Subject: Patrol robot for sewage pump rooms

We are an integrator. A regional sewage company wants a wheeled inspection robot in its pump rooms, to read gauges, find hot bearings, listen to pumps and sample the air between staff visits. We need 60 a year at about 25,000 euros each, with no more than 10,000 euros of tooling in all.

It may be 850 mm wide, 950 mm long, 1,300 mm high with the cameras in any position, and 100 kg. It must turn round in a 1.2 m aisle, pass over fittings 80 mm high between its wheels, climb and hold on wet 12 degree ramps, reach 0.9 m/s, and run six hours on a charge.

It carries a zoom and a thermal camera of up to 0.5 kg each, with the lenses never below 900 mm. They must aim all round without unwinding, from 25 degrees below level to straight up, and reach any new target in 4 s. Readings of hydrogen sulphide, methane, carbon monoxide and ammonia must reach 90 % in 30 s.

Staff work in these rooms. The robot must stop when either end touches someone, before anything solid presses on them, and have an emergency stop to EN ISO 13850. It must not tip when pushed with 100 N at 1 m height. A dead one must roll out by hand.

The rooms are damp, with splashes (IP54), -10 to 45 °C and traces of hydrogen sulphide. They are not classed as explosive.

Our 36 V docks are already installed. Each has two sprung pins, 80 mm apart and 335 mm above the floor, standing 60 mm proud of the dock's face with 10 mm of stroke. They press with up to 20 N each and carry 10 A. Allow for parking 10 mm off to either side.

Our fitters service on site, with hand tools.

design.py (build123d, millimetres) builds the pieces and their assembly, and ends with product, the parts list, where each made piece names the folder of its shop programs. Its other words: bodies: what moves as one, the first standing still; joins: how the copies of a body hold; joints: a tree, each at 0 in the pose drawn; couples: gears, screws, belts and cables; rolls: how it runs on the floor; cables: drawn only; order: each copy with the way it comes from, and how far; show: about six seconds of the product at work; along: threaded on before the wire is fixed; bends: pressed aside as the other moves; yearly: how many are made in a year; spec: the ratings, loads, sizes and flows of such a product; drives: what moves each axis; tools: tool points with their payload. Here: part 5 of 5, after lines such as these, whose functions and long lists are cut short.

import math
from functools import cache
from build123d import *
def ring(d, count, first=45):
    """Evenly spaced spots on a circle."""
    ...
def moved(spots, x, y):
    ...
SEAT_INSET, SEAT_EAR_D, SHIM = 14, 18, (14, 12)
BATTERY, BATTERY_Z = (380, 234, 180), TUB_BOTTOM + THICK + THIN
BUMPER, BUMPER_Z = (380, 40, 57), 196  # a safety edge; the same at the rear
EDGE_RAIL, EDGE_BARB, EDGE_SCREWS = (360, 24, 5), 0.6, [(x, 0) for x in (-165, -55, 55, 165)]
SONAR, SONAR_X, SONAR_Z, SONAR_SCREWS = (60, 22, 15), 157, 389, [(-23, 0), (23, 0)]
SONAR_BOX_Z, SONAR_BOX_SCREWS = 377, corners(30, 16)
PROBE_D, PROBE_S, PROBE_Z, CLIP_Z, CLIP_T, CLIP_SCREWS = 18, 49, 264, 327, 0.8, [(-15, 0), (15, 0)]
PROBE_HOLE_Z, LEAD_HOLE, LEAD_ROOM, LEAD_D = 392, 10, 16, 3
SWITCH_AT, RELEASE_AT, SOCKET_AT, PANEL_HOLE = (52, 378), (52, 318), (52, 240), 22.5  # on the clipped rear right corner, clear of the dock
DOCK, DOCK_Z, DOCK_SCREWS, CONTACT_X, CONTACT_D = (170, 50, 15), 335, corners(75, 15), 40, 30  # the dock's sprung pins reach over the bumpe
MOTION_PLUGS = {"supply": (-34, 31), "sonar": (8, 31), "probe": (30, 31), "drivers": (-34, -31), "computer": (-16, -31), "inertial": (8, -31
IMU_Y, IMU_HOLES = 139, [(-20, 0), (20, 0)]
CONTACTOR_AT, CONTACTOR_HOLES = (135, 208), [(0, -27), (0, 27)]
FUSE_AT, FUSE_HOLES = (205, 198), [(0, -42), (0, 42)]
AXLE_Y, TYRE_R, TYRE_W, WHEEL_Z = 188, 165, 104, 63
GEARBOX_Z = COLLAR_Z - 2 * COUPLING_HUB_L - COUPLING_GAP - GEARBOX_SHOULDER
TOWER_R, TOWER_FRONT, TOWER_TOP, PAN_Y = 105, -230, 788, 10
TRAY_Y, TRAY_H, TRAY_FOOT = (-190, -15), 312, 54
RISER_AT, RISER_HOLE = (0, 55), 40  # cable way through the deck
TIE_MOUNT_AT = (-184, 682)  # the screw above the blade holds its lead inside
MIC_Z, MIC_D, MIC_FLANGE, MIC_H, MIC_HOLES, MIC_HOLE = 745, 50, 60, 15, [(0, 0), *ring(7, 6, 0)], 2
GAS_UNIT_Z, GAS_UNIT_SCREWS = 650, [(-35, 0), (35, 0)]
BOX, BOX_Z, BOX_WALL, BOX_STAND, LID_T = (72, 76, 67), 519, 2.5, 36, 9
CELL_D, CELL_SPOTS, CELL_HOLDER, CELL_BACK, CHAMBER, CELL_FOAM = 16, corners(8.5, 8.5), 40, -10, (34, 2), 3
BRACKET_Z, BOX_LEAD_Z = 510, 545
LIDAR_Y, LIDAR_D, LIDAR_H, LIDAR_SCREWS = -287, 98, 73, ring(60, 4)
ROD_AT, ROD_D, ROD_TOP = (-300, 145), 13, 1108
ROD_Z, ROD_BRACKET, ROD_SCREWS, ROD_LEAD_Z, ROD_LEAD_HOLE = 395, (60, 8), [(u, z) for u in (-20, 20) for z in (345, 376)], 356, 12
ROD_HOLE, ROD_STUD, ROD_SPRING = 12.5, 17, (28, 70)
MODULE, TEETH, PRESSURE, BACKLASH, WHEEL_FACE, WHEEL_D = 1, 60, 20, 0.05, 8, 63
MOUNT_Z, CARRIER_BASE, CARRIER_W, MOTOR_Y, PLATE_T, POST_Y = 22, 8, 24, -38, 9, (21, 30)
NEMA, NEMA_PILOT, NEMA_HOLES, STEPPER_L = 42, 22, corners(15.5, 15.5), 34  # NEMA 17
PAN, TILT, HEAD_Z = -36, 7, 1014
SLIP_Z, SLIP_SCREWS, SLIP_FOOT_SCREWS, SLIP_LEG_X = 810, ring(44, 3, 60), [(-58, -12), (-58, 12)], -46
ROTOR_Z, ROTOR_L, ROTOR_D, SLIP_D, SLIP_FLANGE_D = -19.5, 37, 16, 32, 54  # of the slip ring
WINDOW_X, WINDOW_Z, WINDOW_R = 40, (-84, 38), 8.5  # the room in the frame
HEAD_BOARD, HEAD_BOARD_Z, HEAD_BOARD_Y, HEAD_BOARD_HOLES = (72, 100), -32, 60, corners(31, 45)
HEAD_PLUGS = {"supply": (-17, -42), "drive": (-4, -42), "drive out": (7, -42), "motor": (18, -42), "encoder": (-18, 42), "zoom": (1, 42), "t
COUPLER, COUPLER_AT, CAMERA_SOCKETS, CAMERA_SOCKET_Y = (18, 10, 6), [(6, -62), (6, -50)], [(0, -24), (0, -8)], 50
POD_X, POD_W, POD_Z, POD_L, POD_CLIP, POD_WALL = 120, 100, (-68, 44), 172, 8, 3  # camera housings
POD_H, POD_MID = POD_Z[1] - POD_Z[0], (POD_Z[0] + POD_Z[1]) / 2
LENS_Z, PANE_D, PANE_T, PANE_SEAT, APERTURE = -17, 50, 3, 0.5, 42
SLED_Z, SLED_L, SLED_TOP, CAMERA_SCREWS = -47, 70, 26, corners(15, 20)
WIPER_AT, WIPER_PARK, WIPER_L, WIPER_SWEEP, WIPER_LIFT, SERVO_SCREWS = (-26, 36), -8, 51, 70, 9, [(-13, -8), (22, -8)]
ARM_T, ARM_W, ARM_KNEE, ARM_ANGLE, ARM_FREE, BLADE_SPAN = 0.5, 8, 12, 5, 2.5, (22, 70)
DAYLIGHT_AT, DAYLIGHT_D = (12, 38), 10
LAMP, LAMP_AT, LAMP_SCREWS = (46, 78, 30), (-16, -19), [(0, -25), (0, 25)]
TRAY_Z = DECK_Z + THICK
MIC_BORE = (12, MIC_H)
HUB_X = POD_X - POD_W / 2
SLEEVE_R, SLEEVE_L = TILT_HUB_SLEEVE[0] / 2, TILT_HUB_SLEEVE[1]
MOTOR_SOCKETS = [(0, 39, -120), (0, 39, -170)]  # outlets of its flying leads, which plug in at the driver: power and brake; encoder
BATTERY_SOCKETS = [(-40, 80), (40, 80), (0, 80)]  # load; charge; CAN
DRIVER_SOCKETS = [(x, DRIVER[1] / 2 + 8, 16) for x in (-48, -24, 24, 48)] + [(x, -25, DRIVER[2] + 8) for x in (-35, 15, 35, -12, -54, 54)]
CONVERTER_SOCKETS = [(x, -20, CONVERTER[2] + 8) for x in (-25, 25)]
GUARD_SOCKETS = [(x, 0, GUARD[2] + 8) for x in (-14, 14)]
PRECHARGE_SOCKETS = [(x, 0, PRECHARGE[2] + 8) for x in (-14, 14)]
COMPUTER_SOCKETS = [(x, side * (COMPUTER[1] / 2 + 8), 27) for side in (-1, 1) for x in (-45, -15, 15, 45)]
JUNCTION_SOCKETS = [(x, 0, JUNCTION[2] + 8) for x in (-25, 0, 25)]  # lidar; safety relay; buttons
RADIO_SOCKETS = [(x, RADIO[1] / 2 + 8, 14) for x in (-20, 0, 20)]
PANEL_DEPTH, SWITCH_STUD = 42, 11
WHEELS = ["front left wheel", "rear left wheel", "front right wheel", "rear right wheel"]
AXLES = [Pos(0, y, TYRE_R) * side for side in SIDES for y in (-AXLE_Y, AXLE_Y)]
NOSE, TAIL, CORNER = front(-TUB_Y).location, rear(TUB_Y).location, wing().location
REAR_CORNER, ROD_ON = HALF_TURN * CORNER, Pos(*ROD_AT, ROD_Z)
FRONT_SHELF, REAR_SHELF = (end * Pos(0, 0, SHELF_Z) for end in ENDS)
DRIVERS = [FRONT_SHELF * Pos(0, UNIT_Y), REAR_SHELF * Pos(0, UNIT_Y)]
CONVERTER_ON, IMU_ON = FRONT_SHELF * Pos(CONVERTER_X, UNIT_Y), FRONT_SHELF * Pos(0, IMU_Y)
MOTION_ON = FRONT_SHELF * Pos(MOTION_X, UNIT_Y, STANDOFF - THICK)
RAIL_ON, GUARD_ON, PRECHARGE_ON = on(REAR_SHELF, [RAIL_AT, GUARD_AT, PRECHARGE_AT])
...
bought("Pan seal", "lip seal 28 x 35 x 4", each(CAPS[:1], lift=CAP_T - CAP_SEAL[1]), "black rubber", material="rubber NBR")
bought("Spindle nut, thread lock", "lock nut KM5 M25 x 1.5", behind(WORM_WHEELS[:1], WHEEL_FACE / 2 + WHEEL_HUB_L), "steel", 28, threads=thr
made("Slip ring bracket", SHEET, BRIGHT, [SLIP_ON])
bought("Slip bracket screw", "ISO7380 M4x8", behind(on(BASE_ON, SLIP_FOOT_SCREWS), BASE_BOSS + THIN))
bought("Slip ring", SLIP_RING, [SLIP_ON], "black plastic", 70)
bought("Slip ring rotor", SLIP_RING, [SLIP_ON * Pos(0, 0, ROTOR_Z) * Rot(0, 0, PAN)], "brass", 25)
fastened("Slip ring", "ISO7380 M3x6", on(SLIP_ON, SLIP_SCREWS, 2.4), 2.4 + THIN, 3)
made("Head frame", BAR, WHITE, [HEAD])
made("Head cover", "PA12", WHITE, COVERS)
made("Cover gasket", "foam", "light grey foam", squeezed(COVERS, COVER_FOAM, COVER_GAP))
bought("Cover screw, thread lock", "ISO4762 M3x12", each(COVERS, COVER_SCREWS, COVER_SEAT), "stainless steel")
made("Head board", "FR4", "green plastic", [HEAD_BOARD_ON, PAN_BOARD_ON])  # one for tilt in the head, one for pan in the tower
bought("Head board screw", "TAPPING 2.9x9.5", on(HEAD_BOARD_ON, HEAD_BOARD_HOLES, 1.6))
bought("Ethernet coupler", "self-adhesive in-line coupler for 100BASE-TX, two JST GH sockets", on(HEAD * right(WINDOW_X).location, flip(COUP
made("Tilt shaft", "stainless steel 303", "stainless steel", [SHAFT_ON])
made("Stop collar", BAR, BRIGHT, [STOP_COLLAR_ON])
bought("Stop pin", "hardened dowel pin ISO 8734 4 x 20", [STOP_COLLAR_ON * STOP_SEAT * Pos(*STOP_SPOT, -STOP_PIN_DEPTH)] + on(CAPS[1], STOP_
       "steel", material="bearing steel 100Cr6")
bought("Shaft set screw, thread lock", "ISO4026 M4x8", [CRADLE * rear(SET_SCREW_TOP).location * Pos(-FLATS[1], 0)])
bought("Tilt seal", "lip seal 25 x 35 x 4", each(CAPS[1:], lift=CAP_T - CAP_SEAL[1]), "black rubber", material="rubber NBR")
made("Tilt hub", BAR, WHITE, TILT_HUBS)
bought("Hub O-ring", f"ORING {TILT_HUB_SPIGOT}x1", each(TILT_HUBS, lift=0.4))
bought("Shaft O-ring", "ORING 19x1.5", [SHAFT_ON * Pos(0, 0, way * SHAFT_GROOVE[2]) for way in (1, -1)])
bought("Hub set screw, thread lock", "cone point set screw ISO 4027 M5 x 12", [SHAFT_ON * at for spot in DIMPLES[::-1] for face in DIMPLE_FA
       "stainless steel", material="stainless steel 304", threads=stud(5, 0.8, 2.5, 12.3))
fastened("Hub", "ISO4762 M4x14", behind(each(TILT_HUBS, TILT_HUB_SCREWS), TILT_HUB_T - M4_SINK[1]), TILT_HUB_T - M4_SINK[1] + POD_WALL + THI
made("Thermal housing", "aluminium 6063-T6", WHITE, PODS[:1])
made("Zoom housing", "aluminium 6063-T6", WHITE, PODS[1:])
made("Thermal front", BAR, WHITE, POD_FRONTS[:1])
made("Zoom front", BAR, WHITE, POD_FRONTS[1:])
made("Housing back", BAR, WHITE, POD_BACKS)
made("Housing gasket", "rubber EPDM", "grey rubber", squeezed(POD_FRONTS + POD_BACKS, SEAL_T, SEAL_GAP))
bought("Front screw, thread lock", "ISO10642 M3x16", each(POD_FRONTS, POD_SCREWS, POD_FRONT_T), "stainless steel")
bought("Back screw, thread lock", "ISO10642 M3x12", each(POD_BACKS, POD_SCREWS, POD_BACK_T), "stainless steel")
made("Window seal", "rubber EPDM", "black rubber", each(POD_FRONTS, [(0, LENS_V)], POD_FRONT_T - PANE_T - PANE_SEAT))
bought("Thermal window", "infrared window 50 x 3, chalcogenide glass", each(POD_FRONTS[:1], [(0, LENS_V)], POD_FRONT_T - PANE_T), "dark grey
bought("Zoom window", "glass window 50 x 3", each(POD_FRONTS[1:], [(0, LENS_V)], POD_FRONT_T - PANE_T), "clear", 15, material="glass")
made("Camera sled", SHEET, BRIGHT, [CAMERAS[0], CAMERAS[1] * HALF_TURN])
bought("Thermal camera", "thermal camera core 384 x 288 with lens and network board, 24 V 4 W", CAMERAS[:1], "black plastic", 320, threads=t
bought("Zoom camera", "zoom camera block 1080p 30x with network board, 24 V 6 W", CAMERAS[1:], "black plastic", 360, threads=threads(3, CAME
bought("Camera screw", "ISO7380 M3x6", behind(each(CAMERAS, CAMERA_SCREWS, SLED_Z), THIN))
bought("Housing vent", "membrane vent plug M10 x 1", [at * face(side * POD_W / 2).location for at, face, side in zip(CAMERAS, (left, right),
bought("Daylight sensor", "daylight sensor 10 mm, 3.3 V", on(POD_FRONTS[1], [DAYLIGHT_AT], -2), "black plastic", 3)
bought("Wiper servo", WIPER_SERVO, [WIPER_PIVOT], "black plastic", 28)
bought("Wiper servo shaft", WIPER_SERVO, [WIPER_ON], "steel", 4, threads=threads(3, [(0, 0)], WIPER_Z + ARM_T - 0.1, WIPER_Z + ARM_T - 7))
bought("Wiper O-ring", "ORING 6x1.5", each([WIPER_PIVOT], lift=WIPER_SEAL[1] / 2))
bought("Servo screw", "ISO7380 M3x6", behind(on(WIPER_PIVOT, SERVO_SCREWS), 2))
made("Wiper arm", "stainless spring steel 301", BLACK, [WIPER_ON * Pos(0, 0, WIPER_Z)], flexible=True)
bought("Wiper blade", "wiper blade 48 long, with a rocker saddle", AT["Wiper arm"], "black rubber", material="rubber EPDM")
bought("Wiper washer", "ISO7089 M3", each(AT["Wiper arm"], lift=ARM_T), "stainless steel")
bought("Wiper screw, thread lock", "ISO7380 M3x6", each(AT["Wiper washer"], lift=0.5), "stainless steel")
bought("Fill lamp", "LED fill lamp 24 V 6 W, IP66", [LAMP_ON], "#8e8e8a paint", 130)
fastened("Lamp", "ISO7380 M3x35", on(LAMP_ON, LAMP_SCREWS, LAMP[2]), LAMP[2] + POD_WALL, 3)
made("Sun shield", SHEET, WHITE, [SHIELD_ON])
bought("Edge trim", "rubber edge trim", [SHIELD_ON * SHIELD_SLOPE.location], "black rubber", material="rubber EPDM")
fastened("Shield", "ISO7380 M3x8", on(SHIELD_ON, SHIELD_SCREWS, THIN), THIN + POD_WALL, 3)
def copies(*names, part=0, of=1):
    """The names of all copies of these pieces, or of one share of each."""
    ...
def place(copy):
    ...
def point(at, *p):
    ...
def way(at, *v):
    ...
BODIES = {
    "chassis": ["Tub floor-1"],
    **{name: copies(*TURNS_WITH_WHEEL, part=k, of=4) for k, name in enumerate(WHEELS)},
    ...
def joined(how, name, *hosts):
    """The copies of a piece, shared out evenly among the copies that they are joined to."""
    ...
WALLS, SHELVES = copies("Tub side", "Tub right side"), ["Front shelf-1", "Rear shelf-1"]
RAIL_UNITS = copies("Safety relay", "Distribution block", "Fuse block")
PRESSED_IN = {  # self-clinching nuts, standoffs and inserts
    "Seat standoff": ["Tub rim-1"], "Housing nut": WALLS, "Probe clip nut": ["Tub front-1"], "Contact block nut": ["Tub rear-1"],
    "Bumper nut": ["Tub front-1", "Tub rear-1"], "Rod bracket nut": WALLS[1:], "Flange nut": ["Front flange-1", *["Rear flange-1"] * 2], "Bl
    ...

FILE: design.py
JOINS = [
    # TIG welds, dressed flush outside
    *[[a, b, "weld"] for a in WALLS for b in ("Tub floor-1", "Tub front-1", "Tub rear-1", "Tub rim-1", *SHELVES)],
    *[[a, b, "weld"] for a in ("Tub front-1", "Tub rear-1") for b in ("Tub floor-1", "Tub rim-1")],
    *[[a, "Tub floor-1", "weld"] for a in (*SHELVES, "Battery cradle-1")],
    *[["Tower shell-1", b, "weld"] for b in ("Tower cap-1", "Front flange-1", "Rear flange-1")], ["Tower cap-1", "Front flange-1", "weld"], *joined("weld", "Deck rib", "Deck-1"),
    *[join for name, hosts in PRESSED_IN.items() for join in joined("press", name, *hosts)],
    *joined("crimp", "Deck nut", "Tub front-1", "Tub rear-1", *[wall for wall in WALLS for _ in range(2)]),
    *joined("press", "Wheel bearing inner ring", *copies("Axle")),
    *joined("press", "Wheel seal", *copies("Bearing housing")), *joined("press", "Hub key", *copies("Axle")), *joined("press", "Stub key", *copies("Axle")),
    *joined("clamp", "Coupling hub", *[f"{shaft}-{n}" for n in range(1, 5) for shaft in ("Axle", "Gearmotor shaft")]),
    *joined("snap", "Circlip", *copies("Bearing housing")),
    *joined("snap", "Tyre valve", *copies("Rim half")),  # the stem is vulcanised to the tube and only passes through the rim
    *joined("glue", "Worm bearing outer ring", *copies("Worm carrier")), *joined("press", "Worm bearing inner ring", *copies("Worm")),
    *[[ring, "Tilt shaft-1", "glue"] for ring in copies("Head bearing inner ring")[2:]],  # retaining compound
    ["Pan seal-1", "Seal cap-1", "press"], *joined("press", "Tilt seal", "Seal cap-2", "Seal cap-3"),
    *joined("press", "Stop pin", "Stop collar-1", "Head frame-1", "Head frame-1"),
    *joined("glue", "Encoder ring", *copies("Worm wheel")), *joined("glue", "Ethernet coupler", "Head frame-1"),
    ["Deck gasket-1", "Deck-1", "glue"], ["Tower gasket-1", "Deck-1", "glue"], *joined("glue", "Battery pad", *copies("Battery strap")),
    *joined("snap", "Lead grommet", "Tub front-1", "Tub front-1", "Tub rear-1", "Tower cap-1"), ["Deck grommet-1", "Deck-1", "snap"], ["Aerial grommet-1", WALLS[1], "snap"],
    *joined("snap", "Safety edge", *copies("Edge rail")), ["Vent membrane-1", "Sensor box-1", "glue"], ["Cell gasket-1", "Gas cells-1", "glue"],
    ["Probe clip-1", "Climate probe-1", "clamp"], *[[unit, "Mounting rail-1", "snap"] for unit in RAIL_UNITS],
    ["Microphone-1", "Microphone housing-1", "glue"], ["Daylight sensor-1", "Zoom front-1", "glue"],
    *joined("glue", "Window seal", "Thermal front-1", "Zoom front-1"), *joined("glue", "Window seal", "Thermal window-1", "Zoom window-1"),
    ["Wiper blade-1", "Wiper arm-1", "press"], ["Edge trim-1", "Sun shield-1", "glue"],
]

# ================================================================ order of assembly
UP, DOWN, AHEAD, ASTERN = [0, 0, 1], [0, 0, -1], [0, -1, 0], [0, 1, 0]


def put(names, direction=None, travel=60):
    return {"put": [names] if isinstance(names, str) else names, **({"from": direction, "travel": travel} if direction else {})}


def straight_in(some, sense=1, travel=45):
    """Each copy comes along its own axis; copies that lie alike share a step."""
    steps = {}
    for copy in some:
        steps.setdefault((copy.rsplit("-", 1)[0], *way(place(copy), 0, 0, sense)), []).append(copy)
    return [put(alike, list(key[1:]), travel) for key, alike in steps.items()]


def fit(*names, part=0, of=1, sense=1, travel=45):
    return straight_in(copies(*names, part=part, of=of), sense, travel)


def pressed(*names, **share):
    return fit(*names, travel=8, **share)


def clinched(sheet, direction, travel):
    """A sheet gets its self-clinching nuts and standoffs before it is welded in."""
    nuts, standoffs = ([a for a, b, how in JOINS if b == sheet and kind in a and how == "press"] for kind in (" nut-", " standoff-"))
    name = sheet.lower().replace("-", " ")
    return [group(name, put(sheet), *straight_in(nuts, travel=8), *straight_in(standoffs, -1, 15)), put("@" + name, direction, travel)]


def group(name, *steps):
    return {"group": name, "steps": list(steps)}


def rings(name, number):
    return [f"{name} inner ring-{number}", f"{name} outer ring-{number}"]


def drive_steps(k):
    """The coupling's hubs are clamped on their shafts on the bench; the axle is turned until the gearbox's hub finds the slide."""
    at, n, share = AXLES[k], k + 1, {"part": k, "of": 4}
    out, inward, side = way(at, 0, 0, 1), way(at, 0, 0, -1), way(at, 1, 0, 0)
    return [
        group(f"axle {n}", put(f"Axle-{n}"), put(f"Stub key-{n}", side, 10), put(f"Coupling hub-{2 * n - 1}", inward, 35), *fit("Coupling screw, thread lock", part=2 * k, of=8)),
        group(f"gearmotor {n}", put([f"Gearmotor-{n}", f"Gearmotor shaft-{n}"]), put(f"Coupling hub-{2 * n}", out, 35), *fit("Coupling screw, thread lock", part=2 * k + 1, of=8),
              put(f"Motor bell-{n}", out), *fit("Gearbox screw, thread lock", **share, travel=70)),
        group(f"drive {n}", put(f"Bearing housing-{n}"), put(rings("Wheel bearing", 2 * n - 1), inward, 80), put(f"Axle spacer-{n}", inward, 70),
              put(rings("Wheel bearing", 2 * n), inward, 50), put(f"Circlip-{n}", inward, 30), put(f"@axle {n}", inward, 110),
              {"put": [f"Hub key-{n}"], "path": [way(at, 4, 0, 0), way(at, 0, 0, 40)]}, put(f"Wheel seal-{n}", out, 40), put(f"Coupling slide-{n}", inward, 40),
              put(f"@gearmotor {n}", inward, 60), *fit("Bell screw, thread lock", **share, travel=90), put(f"Housing O-ring-{n}", inward, 280)),
        put(f"@drive {n}", out, 280), *fit("Housing screw, thread lock", **share, travel=80),
        put(f"Wheel hub-{n}", out, 40), put(f"Axle washer-{n}", out, 10), *fit("Axle screw, thread lock", **share),
    ]


def wheel_steps(k):
    n, share, out = k + 1, {"part": k, "of": 4}, way(AXLES[k], 0, 0, 1)
    return [
        group(f"outer rim {n}", put(f"Rim half-{n}"), *fit("Tyre valve", **share, travel=10)),
        group(f"wheel {n}", put(f"Inner rim half-{n}"), put(f"Tyre-{n}", out, 110), put(f"@outer rim {n}", out, 70), *fit("Rim bolt, thread lock", "Rim nut", **share, travel=70)),
        put(f"@wheel {n}", out, 110), *fit("Wheel bolt, thread lock", **share, travel=75),
    ]


def worm_unit(k):
    n, share, back = k + 1, {"part": k, "of": 2}, way(GEARINGS[k], 0, -1, 0)
    return group(f"worm drive {n}", put(f"Worm carrier-{n}"), put(rings("Worm bearing", 2 * n - 1), back, 75), put(f"Worm-{n}", back, 75), put(rings("Worm bearing", 2 * n), back, 15),
                 put([f"Stepper-{n}", f"Stepper shaft-{n}"], back, 30), *fit("Worm set screw, thread lock", **share, travel=25), *fit("Stepper screw, thread lock", **share, travel=14),
                 put(f"Encoder reader-{n}", way(GEARINGS[k], -1, 0, 0), 25), *fit("Reader screw", **share, travel=40))


def worm_wheel(n):
    return group(f"worm wheel {n}", put(f"Worm wheel-{n}"), put(f"Encoder ring-{n}", way(GEARINGS[n - 1], 0, 0, 1), 15))


def seal_cap(n, seal):
    return group(f"seal cap {n}", put(f"Seal cap-{n}"), put(seal, way(CAPS[n - 1], 0, 0, 1), 10), put(f"Cap O-ring-{n}", way(CAPS[n - 1], 0, 0, -1), 10))


def camera_steps(k, kind, inside, outside):
    """The camera's leads are plugged in on the bench and laid through the sled's hole; the hub is threaded over them.

    As the housing goes onto the shaft, a wire draws their small plugs through bore and slot into the open head.
    """
    n, share, ahead = k + 1, {"part": k, "of": 2}, way(CRADLE, 0, -1, 0)
    astern = way(CRADLE, 0, 1, 0)
    return [
        group(f"sled {n}", put(f"Camera sled-{n}"), *pressed("Hub nut", **share), put(f"{kind} camera-1", way(CRADLE, 0, 0, 1)), *fit("Camera screw", **share)),
        group(f"front {n}", put(f"{kind} front-1"), put(f"Window seal-{n}", ahead, 10), put(f"{kind} window-1", ahead, 10), *inside),
        group(f"camera {n}", put(f"{kind} housing-1"), *[{"put": [nut], "path": [way(place(nut), 0, 0, 5), way(CRADLE, 0, -150, 0)]} for nut in copies("Lamp nut", "Shield nut") if k], put(f"@sled {n}", astern, 180),
              *fit("Hub O-ring", "Tilt hub", **share, sense=-1, travel=20),
              *fit("Hub screw, thread lock", "Housing vent", **share), put(f"Housing gasket-{n}", ahead, 10), put(f"@front {n}", ahead, 45), *fit("Front screw, thread lock", **share), *outside),
        put(f"Shaft O-ring-{n}", way(TILT_HUBS[k], 0, 0, 1), 10), put(f"@camera {n}", way(TILT_HUBS[k], 0, 0, 1), 40), *fit("Hub set screw, thread lock", **share, travel=100),
        put(f"Housing gasket-{n + 2}", astern, 10), put(f"Housing back-{n}", astern, 20), *fit("Back screw, thread lock", **share),
    ]


HEAD_REAR, HEAD_FRONT, HEAD_LEFT, HEAD_RIGHT = (way(HEAD, *v) for v in ((0, 1, 0), (0, -1, 0), (1, 0, 0), (-1, 0, 0)))
TUB_STEPS = [
    put("Tub floor-1"), *clinched("Tub side-1", [1, 0, 0], 60), put("Battery cradle-1", UP, 340), *clinched("Front shelf-1", [-1, 0, 0], 20), *clinched("Rear shelf-1", [-1, 0, 0], 20),
    *clinched("Tub right side-1", [-1, 0, 0], 60), *clinched("Tub front-1", AHEAD, 100), *clinched("Tub rear-1", ASTERN, 100), *clinched("Tub rim-1", UP, 20),
    *fit("Deck nut", travel=20),
    *[step for k in range(4) for step in drive_steps(k)],
    *straight_in(copies("Lead grommet")[:3]), *fit("Edge rail", "Bumper screw, thread lock", "Safety edge", "Ultrasonic sensor", "Ultrasonic sensor screw", "Tow eye", "Tow eye nut, thread lock"),
    *fit("Ultrasonic controller", "Ultrasonic controller screw"), put("Climate probe-1", way(CORNER, 0, 0, 1)), *fit("Probe clip", "Probe clip screw"),
    group("contacts", put("Contact block-1"), *fit("Charging contact", "Contact nut"), *fit("Contact O-ring", sense=-1)), put("@contacts", ASTERN), *fit("Main switch", sense=-1, travel=60),
    *fit("Contact block screw, thread lock", "Contact lug", "Lug nut", "Brake release switch", "Release socket", "Tub vent", "Vent nut", travel=50), *straight_in(copies("Panel nut")[:3], travel=50),
    group("rod", put("Rod bracket-1"), *fit("Rod aerial", "Rod nut", "Aerial head", travel=20)), *fit("Aerial grommet"), put("@rod", [-1, 0, 0], 20), *fit("Rod bracket screw, thread lock"),
    *fit("Ballast bar", travel=340), *fit("Ballast screw, thread lock"), put("Battery-1", UP, 340),
    *[step for n in (1, 2) for step in (group(f"strap {n}", put(f"Battery strap-{n}"), put(f"Battery pad-{n}", DOWN, 10)), put(f"@strap {n}", UP, 160))],
    *fit("Strap screw, thread lock", "Servo driver", "Converter", "Contactor", "Fuse holder", "Charge guard", "Precharge resistor", "Front unit screw", "Rear unit screw", "Inertial unit", "Inertial unit screw", "Motion board", "Motion board screw", travel=150),
    group("rail", put("Mounting rail-1"), put(RAIL_UNITS, UP, 10)), put("@rail", UP, 150), *fit("Rail screw, thread lock", travel=150),
    *[step for k in range(4) for step in wheel_steps(k)],
]

TOWER_STEPS = [
    put("Tower shell-1"), *fit("Service cover standoff", sense=-1, travel=8), *pressed("Blade nut"),
    *clinched("Tower cap-1", [0, -1, 1], 40), *clinched("Front flange-1", DOWN, 20), *clinched("Rear flange-1", DOWN, 20),
    put("Stop plate-1", ASTERN, 10), *fit("Stop button", "Reset button", travel=50), *straight_in(copies("Panel nut")[3:]), *fit("Tie mount", "Tie mount screw"),
    put("Lead grommet-4", AHEAD, 20), put("Loudspeaker-1", [-1, 0, 0], 70), *fit("Speaker ring", "Speaker grille", "Speaker screw, thread lock", "Blade aerial", "Blade screw"),
    group("microphone", put("Microphone housing-1"), *fit("Microphone", sense=-1)), put("@microphone", AHEAD), *fit("Microphone nut", "Gas transmitter", "Transmitter screw"),
    group("sensor lid", put("Sensor lid-1"), *fit("Gas cells", "Cell screw", "Cell gasket")),
    group("sensor box", put("Sensor box-1"), *pressed("Box insert"), {"put": ["Vent membrane-1"], "path": [[0, 20, 0], [0, 0, -60]]}, put("Sensor gasket-1", DOWN, 10),
          {"put": ["@sensor lid"], "path": [[0, 5, 0], [0, 0, -70]]}, *fit("Lid screw"), put("Sensor bracket-1", ASTERN, 20), *fit("Box screw")),
    put("@sensor box", AHEAD), *fit("Bracket screw"), group("hood", put("Hood-1"), *pressed("Hood insert")), put("@hood", AHEAD), *fit("Hood screw"),
    put("Neck O-ring-1", UP), put("Neck ring-1", UP), put("Neck O-ring-2", UP), *fit("Collar", "Collar screw", travel=120),
]
HEAD_STEPS = [
    put("Head frame-1"), put(copies("Stop pin")[1:], HEAD_LEFT, 30), put("Pan spindle-1", DOWN, 20), *fit("Spindle screw, thread lock", travel=110),
    group("stop collar", put("Stop collar-1"), put("Stop pin-1", way(place("Stop pin-1"), 0, 0, 1), 20)),
    put("@stop collar", DOWN, 25), worm_wheel(2), put("@worm wheel 2", HEAD_REAR, 90), put("Tilt shaft-1", HEAD_RIGHT, 145),
    put(rings("Head bearing", 3), HEAD_LEFT, 50), put(rings("Head bearing", 4), HEAD_RIGHT, 50),
    seal_cap(2, "Tilt seal-1"), put("@seal cap 2", HEAD_LEFT, 45), seal_cap(3, "Tilt seal-2"), put("@seal cap 3", HEAD_RIGHT, 45),
    *fit("Cap screw", part=1, of=3), *fit("Cap screw", part=2, of=3), *fit("Wheel set screw, thread lock", part=1, of=2), *fit("Shaft set screw, thread lock"),
    worm_unit(1), put("@worm drive 2", HEAD_FRONT, 60), *fit("Tilt carrier screw, thread lock"), put(copies("Ethernet coupler"), HEAD_REAR, 55),
]
PAN_STEPS = [
    put("Head base-1"), put("Base O-ring-1", DOWN, 20), put(rings("Head bearing", 1), UP, 40), put("Outer spacer-1", UP, 30), put("Pan spacer-1", UP, 30), put(rings("Head bearing", 2), UP, 20),
    seal_cap(1, "Pan seal-1"), put("@seal cap 1", UP, 20), *fit("Cap screw", of=3),
    group("head", *HEAD_STEPS), put("@head", UP, 110), put("Pan spacer-2", DOWN, 60), worm_wheel(1), put("@worm wheel 1", DOWN, 60), put("Spindle nut, thread lock-1", DOWN, 30),
    *fit("Wheel set screw, thread lock", of=2), worm_unit(0), put("@worm drive 1", [1, 0, 0], 30), *fit("Carrier screw, thread lock"),
    group("slip ring", put("Slip ring bracket-1"), *pressed("Slip ring nut"), put(["Slip ring-1", "Slip ring rotor-1"], UP, 50), *fit("Slip ring screw")),
    put("@slip ring", DOWN, 70), *fit("Slip bracket screw", travel=30),
]
DECK_STEPS = [
    put("Deck-1"), *pressed("Foot nut", "Tray nut"), put(copies("Deck rib"), DOWN, 30), put("Deck gasket-1", DOWN, 30), *fit("Deck grommet", "Lidar O-ring", "Lidar", "Lidar screw"),
    group("foot", put("Tower foot-1"), *pressed("Tower nut")), put("@foot", UP), *fit("Foot screw, thread lock"),
    group("tray", put("Computer tray-1"), *pressed("Computer nut"), *fit("Pan board standoff", sense=-1, travel=15), *fit("Computer", "Radio", "Junction box", "Computer screw", travel=65),
          *fit("Head board", part=1, of=2), *fit("Pan board screw")), put("@tray", UP), *fit("Tray screw"),
    put("Tower gasket-1", UP, 330), group("tower", *TOWER_STEPS), put("@tower", UP, 330), *fit("Flange screw, thread lock", "Tower screw, thread lock"),
    group("pan unit", *PAN_STEPS), put("@pan unit", UP, 130), *fit("Base screw"),
    *camera_steps(0, "Thermal", [], []),
    *camera_steps(1, "Zoom", [*fit("Daylight sensor", travel=20), *fit("Wiper O-ring", sense=-1, travel=10), put(["Wiper servo-1", "Wiper servo shaft-1"], way(CRADLE, 0, 1, 0), 30), *fit("Servo screw")], [
        group("wiper", put("Wiper arm-1"), put("Wiper blade-1", way(WIPER_ON * Rot(ARM_ANGLE, 0, 0), 0, -1, 0), 30)), put("@wiper", way(CRADLE, 0, -1, 0), 15), *fit("Wiper washer", "Wiper screw, thread lock", "Fill lamp", "Lamp screw"),
        group("shield", put("Sun shield-1"), put("Edge trim-1", way(place("Edge trim-1"), 0, -1, 0), 80)), put("@shield", way(CRADLE, 0, 0, 1), 30), *fit("Shield screw")]),
    group("rear cover", put("Head cover-2"), *fit("Head board", of=2), *fit("Head board screw")),
    *fit("Cover gasket", travel=25), put("Head cover-1", HEAD_FRONT, 30), put("@rear cover", HEAD_REAR, 30), *fit("Cover screw, thread lock"),
]
# The tub's five leads are drawn up through the riser as the deck comes down. The service cover goes on last, once they are plugged in behind it.
ORDER = [*TUB_STEPS, group("deck", *DECK_STEPS), put("@deck", UP, 40),
         *[{"put": [shim], "path": [[0, 0, -SHIM[1] - 0.5], way(place(shim), 0, 0, 40)]} for shim in copies("Deck shim")], *fit("Deck screw, thread lock"),
         put("Service gasket-1", [-1, 0, 0], 10), *fit("Service cover", "Service cover screw")]

def cable(d, colour, points, bodies=("chassis",)):
    """A cable through these corners, bent at 3.5 diameters; the last body named carries the remaining points."""
    points, bodies = [Vector(*p) for p in points], [*bodies, *bodies[-1:] * len(points)]
    ways = [(b - a).normalized() for a, b in zip(points, points[1:])]
    stations = [(bodies[0], points[0], ways[0])]
    for body, corner, come, go in zip(bodies[1:], points[1:], ways, ways[1:]):
        lead = 3.5 * d * math.tan(math.radians(come.get_angle(go)) / 2)
        stations += [(body, corner - come * lead, come), (body, corner + go * lead, go)] if lead > 0.1 else [(body, corner, go)]
    stations.append((bodies[len(points) - 1], points[-1], ways[-1]))
    return {"d": d, "finish": colour + " rubber", "through": [[body, [round(v, 2) for v in at], [round(v, 4) for v in heading]] for body, at, heading in stations]}


def arch(a, b, z, *via):
    """Up from one terminal, along at this height, and down onto the other."""
    return [a, *[(x, y, z) for x, y, *_ in (a, *via, b)], b]


def beside(at, dx=0, dy=0):
    return at[0] + dx, at[1] + dy, at[2]


def seen_from(at, *points):
    return [point(at, *p) for p in points]


PACK_LOAD, PACK_CHARGE, PACK_BUS = ((x, y, BATTERY_Z + BATTERY[2] + 12) for x, y in BATTERY_SOCKETS)
FUSE_IN, FUSE_OUT = (point(REAR_SHELF, FUSE_AT[0], FUSE_AT[1] + y, 34) for y in (-24, 24))
CONTACTOR_IN, CONTACTOR_OUT = (point(REAR_SHELF, CONTACTOR_AT[0] + x, CONTACTOR_AT[1], 62) for x in (-11, 11))
GUARD_OUT, GUARD_IN = seen_from(GUARD_ON, *GUARD_SOCKETS)
PRECHARGE_IN, PRECHARGE_OUT = seen_from(PRECHARGE_ON, *PRECHARGE_SOCKETS)
LUG_Y = point(AT["Contact lug"][0], 0, 0, 2.5)[1]
COIL = point(REAR_SHELF, CONTACTOR_AT[0], CONTACTOR_AT[1] + 21, 25)
PLUS, MINUS = ([point(TERMINALS_ON, x, y, TERMINALS[2]) for y in (24, 12, 0, -12, -24)] for x in (14, -14))
FUSED = dict(zip(("relay", "motion", "supply", "computer"), seen_from(FUSES_ON, *[(x, y, FUSES[2]) for x, y in ((8, 16), (-8, 16), (-8, -16), (8, -16))])))
RELAY_FRONT, RELAY_REAR = ([point(RELAY_ON, 7 * k - 17.5, y, RELAY[2] - 22) for k in range(6)] for y in (-41, 41))
DRIVER_SUPPLY, CAN_IN, CAN_OUT, DRIVER_STOP, DRIVER_RELEASE, DRIVER_SPEED = ([point(at, *socket) for at in DRIVERS] for socket in DRIVER_SOCKETS[4:])
CONVERTER_IN, CONVERTER_OUT = seen_from(CONVERTER_ON, *CONVERTER_SOCKETS)
MOTION = {name: point(MOTION_ON, *at, 1.6) for name, at in MOTION_PLUGS.items()}
PAN_PLUGS = {name: point(PAN_BOARD_ON, *at, 1.6) for name, at in HEAD_PLUGS.items()}
PC_BELOW, PC_ABOVE, RADIO_TOP = seen_from(COMPUTER_ON, *COMPUTER_SOCKETS[:4]), seen_from(COMPUTER_ON, *COMPUTER_SOCKETS[4:]), seen_from(RADIO_ON, *RADIO_SOCKETS)
LIDAR_PLUG, RISER, STATOR_Z, OVER_TRAY = point(DECK, 0, LIDAR_Y, -12), moved([*ring(19, 6, 0), (0, 0)], *RISER_AT), SLIP_Z - 40, TRAY_Z + TRAY_H + 18
PAN_SOCKET, TILT_SOCKET = (point(at, 4, -NEMA / 2 - 5, MOTOR_Y - STEPPER_L + 7) for at in WORM_AXES)
PAN_READER, TILT_READER = (point(at, 22.5, 19, 11.5) for at in GEARINGS)
ROTOR_LEADS = [(x, y, SLIP_Z + ROTOR_Z + ROTOR_L - HEAD_Z) for x, y in ring(8, 4, 145)]
BIGHT_Y, BIGHT_Z = (19, 40), -52  # the cameras' leads hang in a loop, 45 longer than the full tilt asks


def down_to(end, z):
    return [(*end[:2], z), end]


def up_the_riser(start, low, lane, high, *via):
    """From a terminal in the tub through the deck's grommet."""
    return [start, *[(x, y, low) for x, y, *_ in (start, *via, RISER[lane])], (*RISER[lane], high)]


def from_behind(face, spot, reach):
    """Where a cable turns toward the back of a panel switch, and its terminal."""
    return seen_from(face, (*spot, -PANEL_DEPTH - reach), (*spot, -PANEL_DEPTH))

def junction(k, reach):
    """Where a cable turns toward a socket of the junction box, and the socket."""
    end = point(JUNCTION_ON, *JUNCTION_SOCKETS[k])
    return [beside(end, -reach, 40), beside(end, -reach), end]


def pan_plug(name, reach):
    """Where a cable turns toward a plug of the board in the tower, and the plug."""
    return [beside(PAN_PLUGS[name], -reach), PAN_PLUGS[name]]


def motor_cable(k, lead):
    """From a gearmotor round the shelf's edge to its driver; lead 0: power and brake, 1: encoder."""
    rear_axle, left_side = k % 2, k < 2
    start, socket = point(AXLES[k], *MOTOR_SOCKETS[lead][:2], GEARBOX_Z + MOTOR_SOCKETS[lead][2]), DRIVER_SOCKETS[lead if left_side != rear_axle else 3 - lead]
    end, clear = point(DRIVERS[rear_axle], *socket), point(DRIVERS[rear_axle], socket[0], socket[1] + 34, socket[2])
    return cable((7, 5)[lead], ("orange", "grey")[lead], [start, (*start[:2], 240), (*clear[:2], 240), clear, end])


def head_plug(name, y=34):
    """Where a cable turns toward a plug of the board in the head, and the plug."""
    x, z = HEAD_PLUGS[name][0], HEAD_PLUGS[name][1] + HEAD_BOARD_Z
    return [(x, y, z), (x, HEAD_BOARD_Y - 1.6, z)]


def up_the_spindle(lead, name):
    start, plug = ROTOR_LEADS[lead], head_plug(name)
    return cable(3, "black", seen_from(HEAD, start, (*start[:2], plug[0][2]), *plug), ["head"])


def into_the_cradle(points, x, socket, side, colour):
    """On from points in the head, through the tilt shaft's slot and bore, and along a camera's flank to one of its sockets."""
    z, lane, back = (-2, 2)[socket], side * (HUB_X + SLEEVE_L + 4.5), (side * POD_X, CAMERA_SOCKET_Y, CAMERA_SOCKETS[socket][1])
    inside = seen_from(CRADLE, (x, BIGHT_Y[0], z), (x, -2.5, z), (lane, -2.5, z), (lane, 20, z), (lane, back[1] + 16, back[2]), beside(back, 0, 16), back)
    return cable(3, colour, seen_from(HEAD, *points) + inside, ["head"] * len(points) + ["cameras"])


def coupler(k, end, reach=0):
    """The front (-1) or rear (1) socket of an Ethernet coupler, or a point before it."""
    return WINDOW_X - COUPLER[2] / 2, COUPLER_AT[k][0] + end * (COUPLER[0] / 2 + reach), COUPLER_AT[k][1]


# Rails
#   36 V, 50 Ah pack: fuse 60 A, main switch, distribution block; cores of 10 mm2. It is charged at 10 A through the two contacts at the rear,
#   which a diode and a fuse of 15 A keep dead off the dock. Its gauge tells charge, current and temperature on CAN.
#   Below 5 degrees its heating film takes the dock's current first, and its protection board bars charging.
#   36 V wheel drives, 40 A peak: through the contactor to the two servo drivers; cores of 6 mm2. The resistor across the contactor fills their capacitors
#   with 0.8 A at most; their choppers burn what the pack does not take.
#   24 V, 10 A: converter, fuse block. 5 A: computer, and through its fused outlets lidar, radio, gas transmitter and both head boards (2 A).
#   1 A: motion board. 2 A: safety relay, contactor coil, drivers' logic. 3 A: brakes. 2 A: head drives. The last two pass the relay's contacts.
#   5 V and 3.3 V: made on each board for its sensors; the wiper servo has a 5 V regulator of its own on the head drives' rail.
# Stop circuit, all in the safety relay: stop button, both safety edges and the lidar's near field, each on two channels
#   At once: the head drives' rail is cut (pan, tilt, wiper), and the drivers ramp the wheels down at 0.35 g, with 28 N m each at most.
#   After 0.3 s: safe torque off, the brakes lose their 24 V and close, and the contactor drops; its mirror contact is read back.
#   After the stop button or an edge, only the reset button starts it again, and only once both are free; no board or program can bridge them.
#   One exception, so that nobody stays pinned: once an edge has stopped it, the relay gives the drives back for 2 s, to creep straight off that edge at 0.1 m/s at most.
#   The other edge and the stop button stay live, and the relay stops it if it goes faster or toward the pressed edge. The lidar's near field doesn't count while it creeps astern.
#   After the lidar's near field it starts again by itself, 2 s after the field is free.
#   The relay tells the motion board on four contacts whether it is ready, and whether the front edge, the rear edge or the lidar has stopped it.
#   The lidar's far field and the ultrasonic sensors slow it to 0.25 m/s, the only speed astern. The relay reads the encoders of one left and one right wheel,
#   and stops it if it goes faster astern or with the far field taken.
#   An edge switches within 8; the robot rolls 9 in the 36 ms of reaction, and brakes in 9 on the level and 14 down 15 degrees.
#   That is 31 at most, of the 39 that an edge gives and the 36 that it stands before the charging contacts.
# Brake release, so that the robot can be pushed or towed: a key switch with three positions, of which the last two hold the relay off
#   Run; released on the robot's own 24 V; released on 24 V, 2 A from a hand battery or a mains adapter in the socket under the switch.
#   The switch feeds the brakes' coils straight, through the drivers' release terminals: the socket needs no pack, fuse, converter or live driver.
# Drivers and inputs
#   Four wheel motors (7 A, 12 A peak) and their brakes: servo drivers, orange cables of 1.5 mm2; their encoders: the same drivers, grey cables.
#   Inertial unit, ultrasonic controller with four sensors, climate probe: motion board. CAN joins computer, motion board, both drivers and the pack.
#   Lidar, radio, loudspeaker, microphone, gas transmitter with its cells: computer. Both aerials: radio.
#   Pan stepper (1 A) and encoder: the head board in the tower. Tilt stepper and encoder: the one in the head. Both hang on the computer's RS-485.
#   The slip ring carries only the two 24 V rails, RS-485 and the cameras' Ethernet.
#   Cameras' 24 V, wiper servo, lamp, daylight sensor: the board in the head.
#   Their cores run in the zoom camera's cable and branch off beside the camera; here they end on it
# Plugs at the boards: JST PH for climate probe, steppers (cores of AWG 24) and head encoders, GH for the cameras, XH for the rest.
#   The pan board passes the head drives' rail on to the slip ring by a plug of its own, which stays empty on the board in the head.
#   Like plugs on one board have the same pin-out
# The cables in the tub are drawn apart; they are laced into looms and tied to the shelves
# Service: five leads join tub and deck, and each ends in a plug behind the service cover: the stop circuit's at the junction box, the head drives' at the
#   pan board, supply and CAN at the computer, the rod's at the radio. With these pulled, the deck lifts off with tower and head, and bares battery, fuses
#   and boards. Both leads of the lidar are tied to the deck's ribs and go with it.
CABLES = [
    # Battery, drives and charging
    cable(6, "red", arch(beside(PACK_LOAD, 8), FUSE_IN, 402)),
    cable(6, "red", [FUSE_OUT, (*FUSE_OUT[:2], SWITCH_AT[1]), (150, 289, SWITCH_AT[1]), *from_behind(REAR_CORNER, (SWITCH_AT[0] - SWITCH_STUD, SWITCH_AT[1]), 30)]),
    cable(6, "red", [*from_behind(REAR_CORNER, (SWITCH_AT[0] + SWITCH_STUD, SWITCH_AT[1]), 30)[::-1], *down_to(PLUS[0], SWITCH_AT[1])]),
    cable(6, "black", arch(beside(PACK_LOAD, -8), MINUS[4], 368, (-190, 100))),
    cable(6, "red", arch(PLUS[1], CONTACTOR_IN, 396)),
    *[cable(5, "red", arch(beside(CONTACTOR_OUT, 0, dy), beside(end, 3.5), z)) for end, dy, z in zip(DRIVER_SUPPLY, (-3, 3), (374, 410))],
    *[cable(5, "black", arch(beside(start, -3.5), end, z, (-170, 130))) for start, end, z in zip(DRIVER_SUPPLY, MINUS[2:0:-1], (392, 414))],
    cable(3, "red", arch(PLUS[3], PRECHARGE_IN, 384, (-158, 145))),
    cable(3, "red", arch(PRECHARGE_OUT, beside(CONTACTOR_OUT, 4), 388, (170, 150))),
    *[motor_cable(k, lead) for k in range(4) for lead in range(2)],
    cable(4, "red", arch(beside(PACK_CHARGE, 8), GUARD_OUT, 374)),
    *[cable(4, colour, arch(start, (x, LUG_Y, DOCK_Z + 20), z)) for colour, start, x, z in (("red", GUARD_IN, CONTACT_X, 418), ("black", beside(PACK_CHARGE, -8), -CONTACT_X, 372))],
    # 24 V
    *[cable(3.5, colour, arch(start, beside(CONVERTER_IN, dx), z, (-165, 110))) for colour, start, dx, z in (("red", PLUS[4], 3, 358), ("black", MINUS[3], -3, 384))],
    cable(6, "grey", arch(CONVERTER_OUT, FUSED["supply"], 386, (-215, 90))),
    cable(4.5, "grey", arch(FUSED["motion"], MOTION["supply"], 400, (-250, 190), (-230, -260))),
    cable(5.5, "grey", arch(FUSED["relay"], RELAY_REAR[0], 414)),
    # Brake release
    cable(4, "yellow", [*from_behind(REAR_CORNER, RELEASE_AT, 25)[::-1], (RELAY_REAR[1][0], 282, 335), (RELAY_REAR[1][0], 282, 369), *down_to(RELAY_REAR[1], 369)]),
    cable(4, "brown", [*from_behind(REAR_CORNER, SOCKET_AT, 18)[::-1], *from_behind(REAR_CORNER, (RELEASE_AT[0], RELEASE_AT[1] - 6), 18)]),
    cable(4, "brown", [*from_behind(REAR_CORNER, (RELEASE_AT[0] - 6, RELEASE_AT[1]), 16)[::-1], (-78, 290, 322), *[(-78, y, 356) for y in (268, DRIVER_RELEASE[1][1] + 30)],
                       *down_to(beside(DRIVER_RELEASE[1], -3), 356)]),
    cable(4, "brown", arch(beside(DRIVER_RELEASE[1], 3), DRIVER_RELEASE[0], 350, (-50, 110), (54, 100))),
    # Stop circuit
    cable(LEAD_D, "yellow", [point(BUMPERS[1], 0, 0, EDGE_RAIL[2]), (0, 325, BUMPER_Z), *arch((RELAY_REAR[2][0], 325, 260), RELAY_REAR[2], 390)]),
    cable(LEAD_D, "yellow", [point(BUMPERS[0], 0, 0, EDGE_RAIL[2]), *arch((0, -320, BUMPER_Z), RELAY_FRONT[2], 378, (-90, -120))]),
    cable(4, "yellow", [*up_the_riser(beside(LIDAR_PLUG, -3.5), 402, 6, 490, (10, -60)), *junction(0, 30)]),
    cable(4, "grey", arch(DRIVER_SPEED[0], RELAY_FRONT[1], 373, (-120, 40))),
    cable(4, "grey", arch(DRIVER_SPEED[1], RELAY_REAR[3], 402)),
    cable(4, "grey", [RELAY_REAR[4], (*RELAY_REAR[4][:2], 394), (COIL[0], 262, 366), beside(COIL, 0, 33), COIL]),
    cable(5, "yellow", arch(RELAY_FRONT[3], DRIVER_STOP[0], 378, (-100, 40))),
    cable(5, "yellow", arch(RELAY_REAR[5], DRIVER_STOP[1], 382, (-60, 249))),
    cable(4.5, "grey", arch(RELAY_FRONT[0], MOTION["relay"], 378)),
    cable(6, "yellow", [*up_the_riser(RELAY_FRONT[5], 376, 3, 520, (-30, 115)), *junction(1, 30)]),
    cable(4.5, "yellow", [*junction(2, 30)[::-1], (-20, 34, 600), (-4, 30, 640), *from_behind(RESET_ON, (4, 0), 30)]),
    cable(4, "yellow", [*from_behind(RESET_ON, (-4, 0), 20)[::-1], *from_behind(STOP_ON, (-4, 0), 20)]),
    cable(3.5, "red", [*up_the_riser(RELAY_FRONT[4], 408, 2, 570), (-66, 40, 610), (-62, -10, 640), *pan_plug("drive", 48)]),
    # Bus and sensors in the tub
    cable(4.5, "purple", arch(MOTION["drivers"], CAN_OUT[0], 392)),
    cable(4.5, "purple", arch(CAN_IN[0], CAN_IN[1], 364, (-15, 110))),
    cable(4.5, "purple", arch(CAN_OUT[1], PACK_BUS, 356, (8, 130))),
    cable(3, "grey", arch(MOTION["inertial"], point(IMU_ON, 0, 0, 16), 368, (-100, -IMU_Y))),
    cable(4, "grey", [MOTION["sonar"], (*MOTION["sonar"][:2], SONAR_BOX_Z), *seen_from(SONAR_BOX_ON, (-20, 0, 55), (-20, 0, SONAR_BOX[2]))]),
    *[cable(3, "grey", seen_from(NOSE, (side * SONAR_X, SONAR_Z, -8), (side * SONAR_X, SONAR_Z, -20), (side * SONAR_BOX[0] / 2, SONAR_Z, -20))) for side in (-1, 1)],
    *[cable(3, "grey", [*seen_from(at, (0, 0, -8), (0, 0, -35)), (195, 310, z), (255, 250, z), (255, -250, z), (80, -290, z), *seen_from(SONAR_BOX_ON, (x, 0, 55), (x, 0, SONAR_BOX[2]))])
      for at, x, z in zip(SONARS[2:], (22, 10), (404, 409))],
    cable(LEAD_D, "black", [*seen_from(CORNER, (PROBE_S, PROBE_Z + 99, PROBE_D / 2), (PROBE_S, PROBE_HOLE_Z, PROBE_D / 2), (PROBE_S, PROBE_HOLE_Z, -50)), *down_to(MOTION["probe"], PROBE_HOLE_Z)]),
    # Through the deck
    cable(5.5, "grey", [*up_the_riser(FUSED["computer"], 368, 4, 462, (-205, 40)), *down_to(PC_BELOW[1], 462)]),
    cable(4.5, "purple", [*up_the_riser(MOTION["computer"], 350, 5, 474, (0, -60)), *down_to(PC_BELOW[0], 474)]),
    cable(5.5, "blue", [*up_the_riser(beside(LIDAR_PLUG, 2.5), 400, 0, 454, (20, -60)), (30, 12, 454), (-22, 0, 454), *down_to(PC_BELOW[2], 454)]),
    cable(5, "black", [*seen_from(ROD_ON, (0, 0, -ROD_STUD), (0, 0, ROD_LEAD_Z - ROD_Z)), (-245, ROD_AT[1], ROD_LEAD_Z), (-200, 100, 340), (-70, 20, 340), (*RISER[1], 340), (*RISER[1], 580), (45, -60, OVER_TRAY),
                       (45, RADIO_TOP[1][1], OVER_TRAY), *down_to(RADIO_TOP[1], OVER_TRAY)]),
    # In the tower
    cable(5, "black", [*seen_from(BLADE_ON, (0, 0, -4), (0, 0, -24)), (88, *TIE_MOUNT_AT), (88, RADIO_TOP[2][1], OVER_TRAY), *down_to(RADIO_TOP[2], OVER_TRAY)]),
    cable(5.5, "blue", [*down_to(PC_ABOVE[1], 648)[::-1], (-72, PC_ABOVE[1][1], 648), (-72, RADIO_TOP[0][1], OVER_TRAY), *down_to(RADIO_TOP[0], OVER_TRAY)]),
    cable(4, "grey", [*seen_from(SPEAKER_ON, (0, 0, -52), (0, 0, -80)), (25, -208, 500), (PC_BELOW[3][0], -208, 476), *down_to(PC_BELOW[3], 476)]),
    cable(4, "grey", [*seen_from(TOWER_FACE, (0, MIC_Z, MIC_BORE[1] - 12), (0, MIC_Z, -32), (-62, MIC_Z, -32)), (-62, PC_ABOVE[2][1], 644), *down_to(PC_ABOVE[2], 644)]),
    cable(4, "grey", [*seen_from(TOWER_FACE, (-3, GAS_UNIT_Z + 3, 0), (-3, GAS_UNIT_Z + 3, -18), (-30, 646, -40)), *down_to(PC_ABOVE[3], 646)]),
    cable(LEAD_D + 0.5, "grey", [point(BOX_ON, 0, CELL_BACK, BOX_LEAD_Z - BOX_Z), *seen_from(TOWER_FACE, (0, BOX_LEAD_Z, -22), (3, GAS_UNIT_Z - 3, -22), (3, GAS_UNIT_Z - 3, 0))]),
    # To the pan drive and the slip ring's stator
    cable(3.5, "black", [*down_to(beside(PC_ABOVE[0], 0, -4), 641)[::-1], (-72, PC_ABOVE[0][1] - 4, 641), *pan_plug("supply", 58)]),
    cable(7, "black", [*down_to(beside(PC_ABOVE[0], 0, 2), 654)[::-1], (-30, 0, 654), (3, PAN_Y, 710), (3, PAN_Y, STATOR_Z)]),
    cable(3, "red", [*pan_plug("drive out", 34)[::-1], (-45, PAN_Y, 748), *down_to((-6, PAN_Y, STATOR_Z), 748)]),
    cable(3, "black", [PAN_SOCKET, (PAN_SOCKET[0] - 3, PAN_SOCKET[1] + 11, 799), (20, PAN_Y - 20, 799), (20, PAN_Y - 20, 760), (-38, -38, 760), *pan_plug("motor", 24)]),
    cable(3, "grey", [PAN_READER, beside(PAN_READER, -4, 28), (13, PAN_Y + 28, 795), (13, PAN_Y + 28, 760), (-85, PAN_Y, 760), (-85, -74, 690), *pan_plug("encoder", 40)]),
    # From its rotor on
    *[up_the_spindle(lead, name) for lead, name in ((0, "supply"), (3, "drive"))],
    cable(3, "black", [TILT_SOCKET, *seen_from(HEAD, (30, -33, -65), (30, 10, -70), *head_plug("motor", 40))], ["head"]),
    cable(3, "grey", [TILT_READER, *seen_from(HEAD, (-29.5, -22.5, 31), (-29.5, 26, 31), *head_plug("encoder", 44))], ["head"]),
    *[into_the_cradle([*head_plug(name, BIGHT_Y[1])[::-1], (x, BIGHT_Y[1], BIGHT_Z), (x, BIGHT_Y[0] - 0.5, BIGHT_Z)], x, 0, side, "black") for name, x, side in (("zoom", 7, -1), ("thermal", 18, 1))],
    *[cable(3, "blue", seen_from(HEAD, ROTOR_LEADS[k + 1], (*ROTOR_LEADS[k + 1][:2], z), (14, -12, z + 8), coupler(k, -1, 13), coupler(k, -1)), ["head"]) for k, z in enumerate((-76, -62))],
    *[into_the_cradle([coupler(k, 1), coupler(k, 1, reach), (x, BIGHT_Y[1], z), (x, BIGHT_Y[1], -2)], x, 1, side, "blue") for k, reach, x, z, side in ((0, 14, 12.5, -48, -1), (1, 22, 23, -28, 1))],
    # In the zoom camera's housing
    *[cable(2.5, "grey", [point(POD_FRONTS[1], *start), *seen_from(CAMERAS[1], (start[0], -25, start[1] + POD_MID), (start[0], -25, SLED_Z + 60))], ["cameras"])
      for start in ((WIPER_AT[0] + 8, WIPER_AT[1], -30), (*DAYLIGHT_AT, -2))],
    cable(2.5, "grey", seen_from(CAMERAS[1], (*LAMP_AT, POD_Z[0]), (*LAMP_AT, -57), (-38, LAMP_AT[1], -57), (-38, LAMP_AT[1], -20), (-25, LAMP_AT[1], -20)), ["cameras"]),
]

# ================================================================ product
WHEEL_SPEED = 360  # degrees a second: 1.04 m/s
product = {
    "name": "Wheeled inspection patrol robot",
    "yearly": 60,

    "pieces": PIECES,
    "bodies": BODIES,
    "joins": JOINS,
    "joints": [
        *[{"name": name, "type": "hinge", "on": "chassis", "moves": name, "at": point(at, 0, 0, WHEEL_Z), "axis": [1, 0, 0]} for name, at in zip(WHEELS, AXLES)],
        {"name": "pan", "type": "hinge", "on": "chassis", "moves": "head", "at": point(BASE_ON), "axis": UP},
        {"name": "pan worm", "type": "hinge", "on": "chassis", "moves": "pan worm", "at": point(WORMS[0]), "axis": way(WORMS[0], 0, 0, 1)},
        {"name": "tilt", "type": "hinge", "on": "head", "moves": "cameras", "at": point(HEAD), "axis": HEAD_RIGHT, "range": [-30 - TILT, 90 - TILT]},
        {"name": "tilt worm", "type": "hinge", "on": "head", "moves": "tilt worm", "at": point(WORMS[1]), "axis": way(WORMS[1], 0, 0, 1)},
        {"name": "wiper", "type": "hinge", "on": "cameras", "moves": "wiper", "at": point(WIPER_ON), "axis": way(WIPER_ON, 0, 0, 1), "range": [0, WIPER_SWEEP]},
    ],
    "couples": [{"follows": f"{axis} worm", "drive": axis, "ratio": -TEETH, "between": [f"Worm-{n}", f"Worm wheel-{n}"]} for n, axis in ((1, "pan"), (2, "tilt"))],
    # Pan and tilt: 0.16 N m at speed and 0.21 at rest x 60 x 0.42; the worms hold without current.
    "drives": [
        *[{"joint": name, "by": [f"Gearmotor-{k + 1}", f"Gearmotor shaft-{k + 1}"], "rated": 28, "peak": 45, "speed": WHEEL_SPEED, "brake": True} for k, name in enumerate(WHEELS)],
        {"joint": "pan", "by": ["Stepper-1", "Stepper shaft-1"], "rated": 3, "peak": 5, "speed": 60},
        {"joint": "tilt", "by": ["Stepper-2", "Stepper shaft-2"], "rated": 3, "peak": 5, "speed": 40},
        {"joint": "wiper", "by": ["Wiper servo-1", "Wiper servo shaft-1"], "rated": 0.2, "peak": 0.5, "speed": 180},
    ],
    "bends": [["Wiper blade-1", "Zoom window-1"], ["Wiper blade-1", "Zoom front-1"]],
    "rolls": {"along": AHEAD, "wheels": [[name, f"Tyre-{k + 1}"] for k, name in enumerate(WHEELS)]},
    "tools": [{"on": "Zoom camera-1", "at": point(CAMERAS[1], 0, -84, LENS_Z), "payload_kg": 0.5}],  # an allowance for a heavier camera; it carries nothing else
    "cables": CABLES,
    "order": ORDER,
    "show": [
        {"move": {"roll": 600, "pan": -PAN, "tilt": -TILT}, "seconds": 1.6},
        {"move": {"pan": 130, "tilt": -30}, "seconds": 1.3},
        {"move": {"pan": 30, "tilt": 60}, "seconds": 1.3},
        {"move": {"tilt": 0, "wiper": WIPER_SWEEP}, "seconds": 0.8},
        {"move": {"roll": 0, "pan": 0, "wiper": 0}, "seconds": 1.4},
    ],
    "spec": {"grams": 95000, "size": [768, 852, 1108], "volts": 36, "watts": 220, "run_hours": 6, "ip": 54, "use": "vehicle, wet", "celsius": [-10, 45]},
}
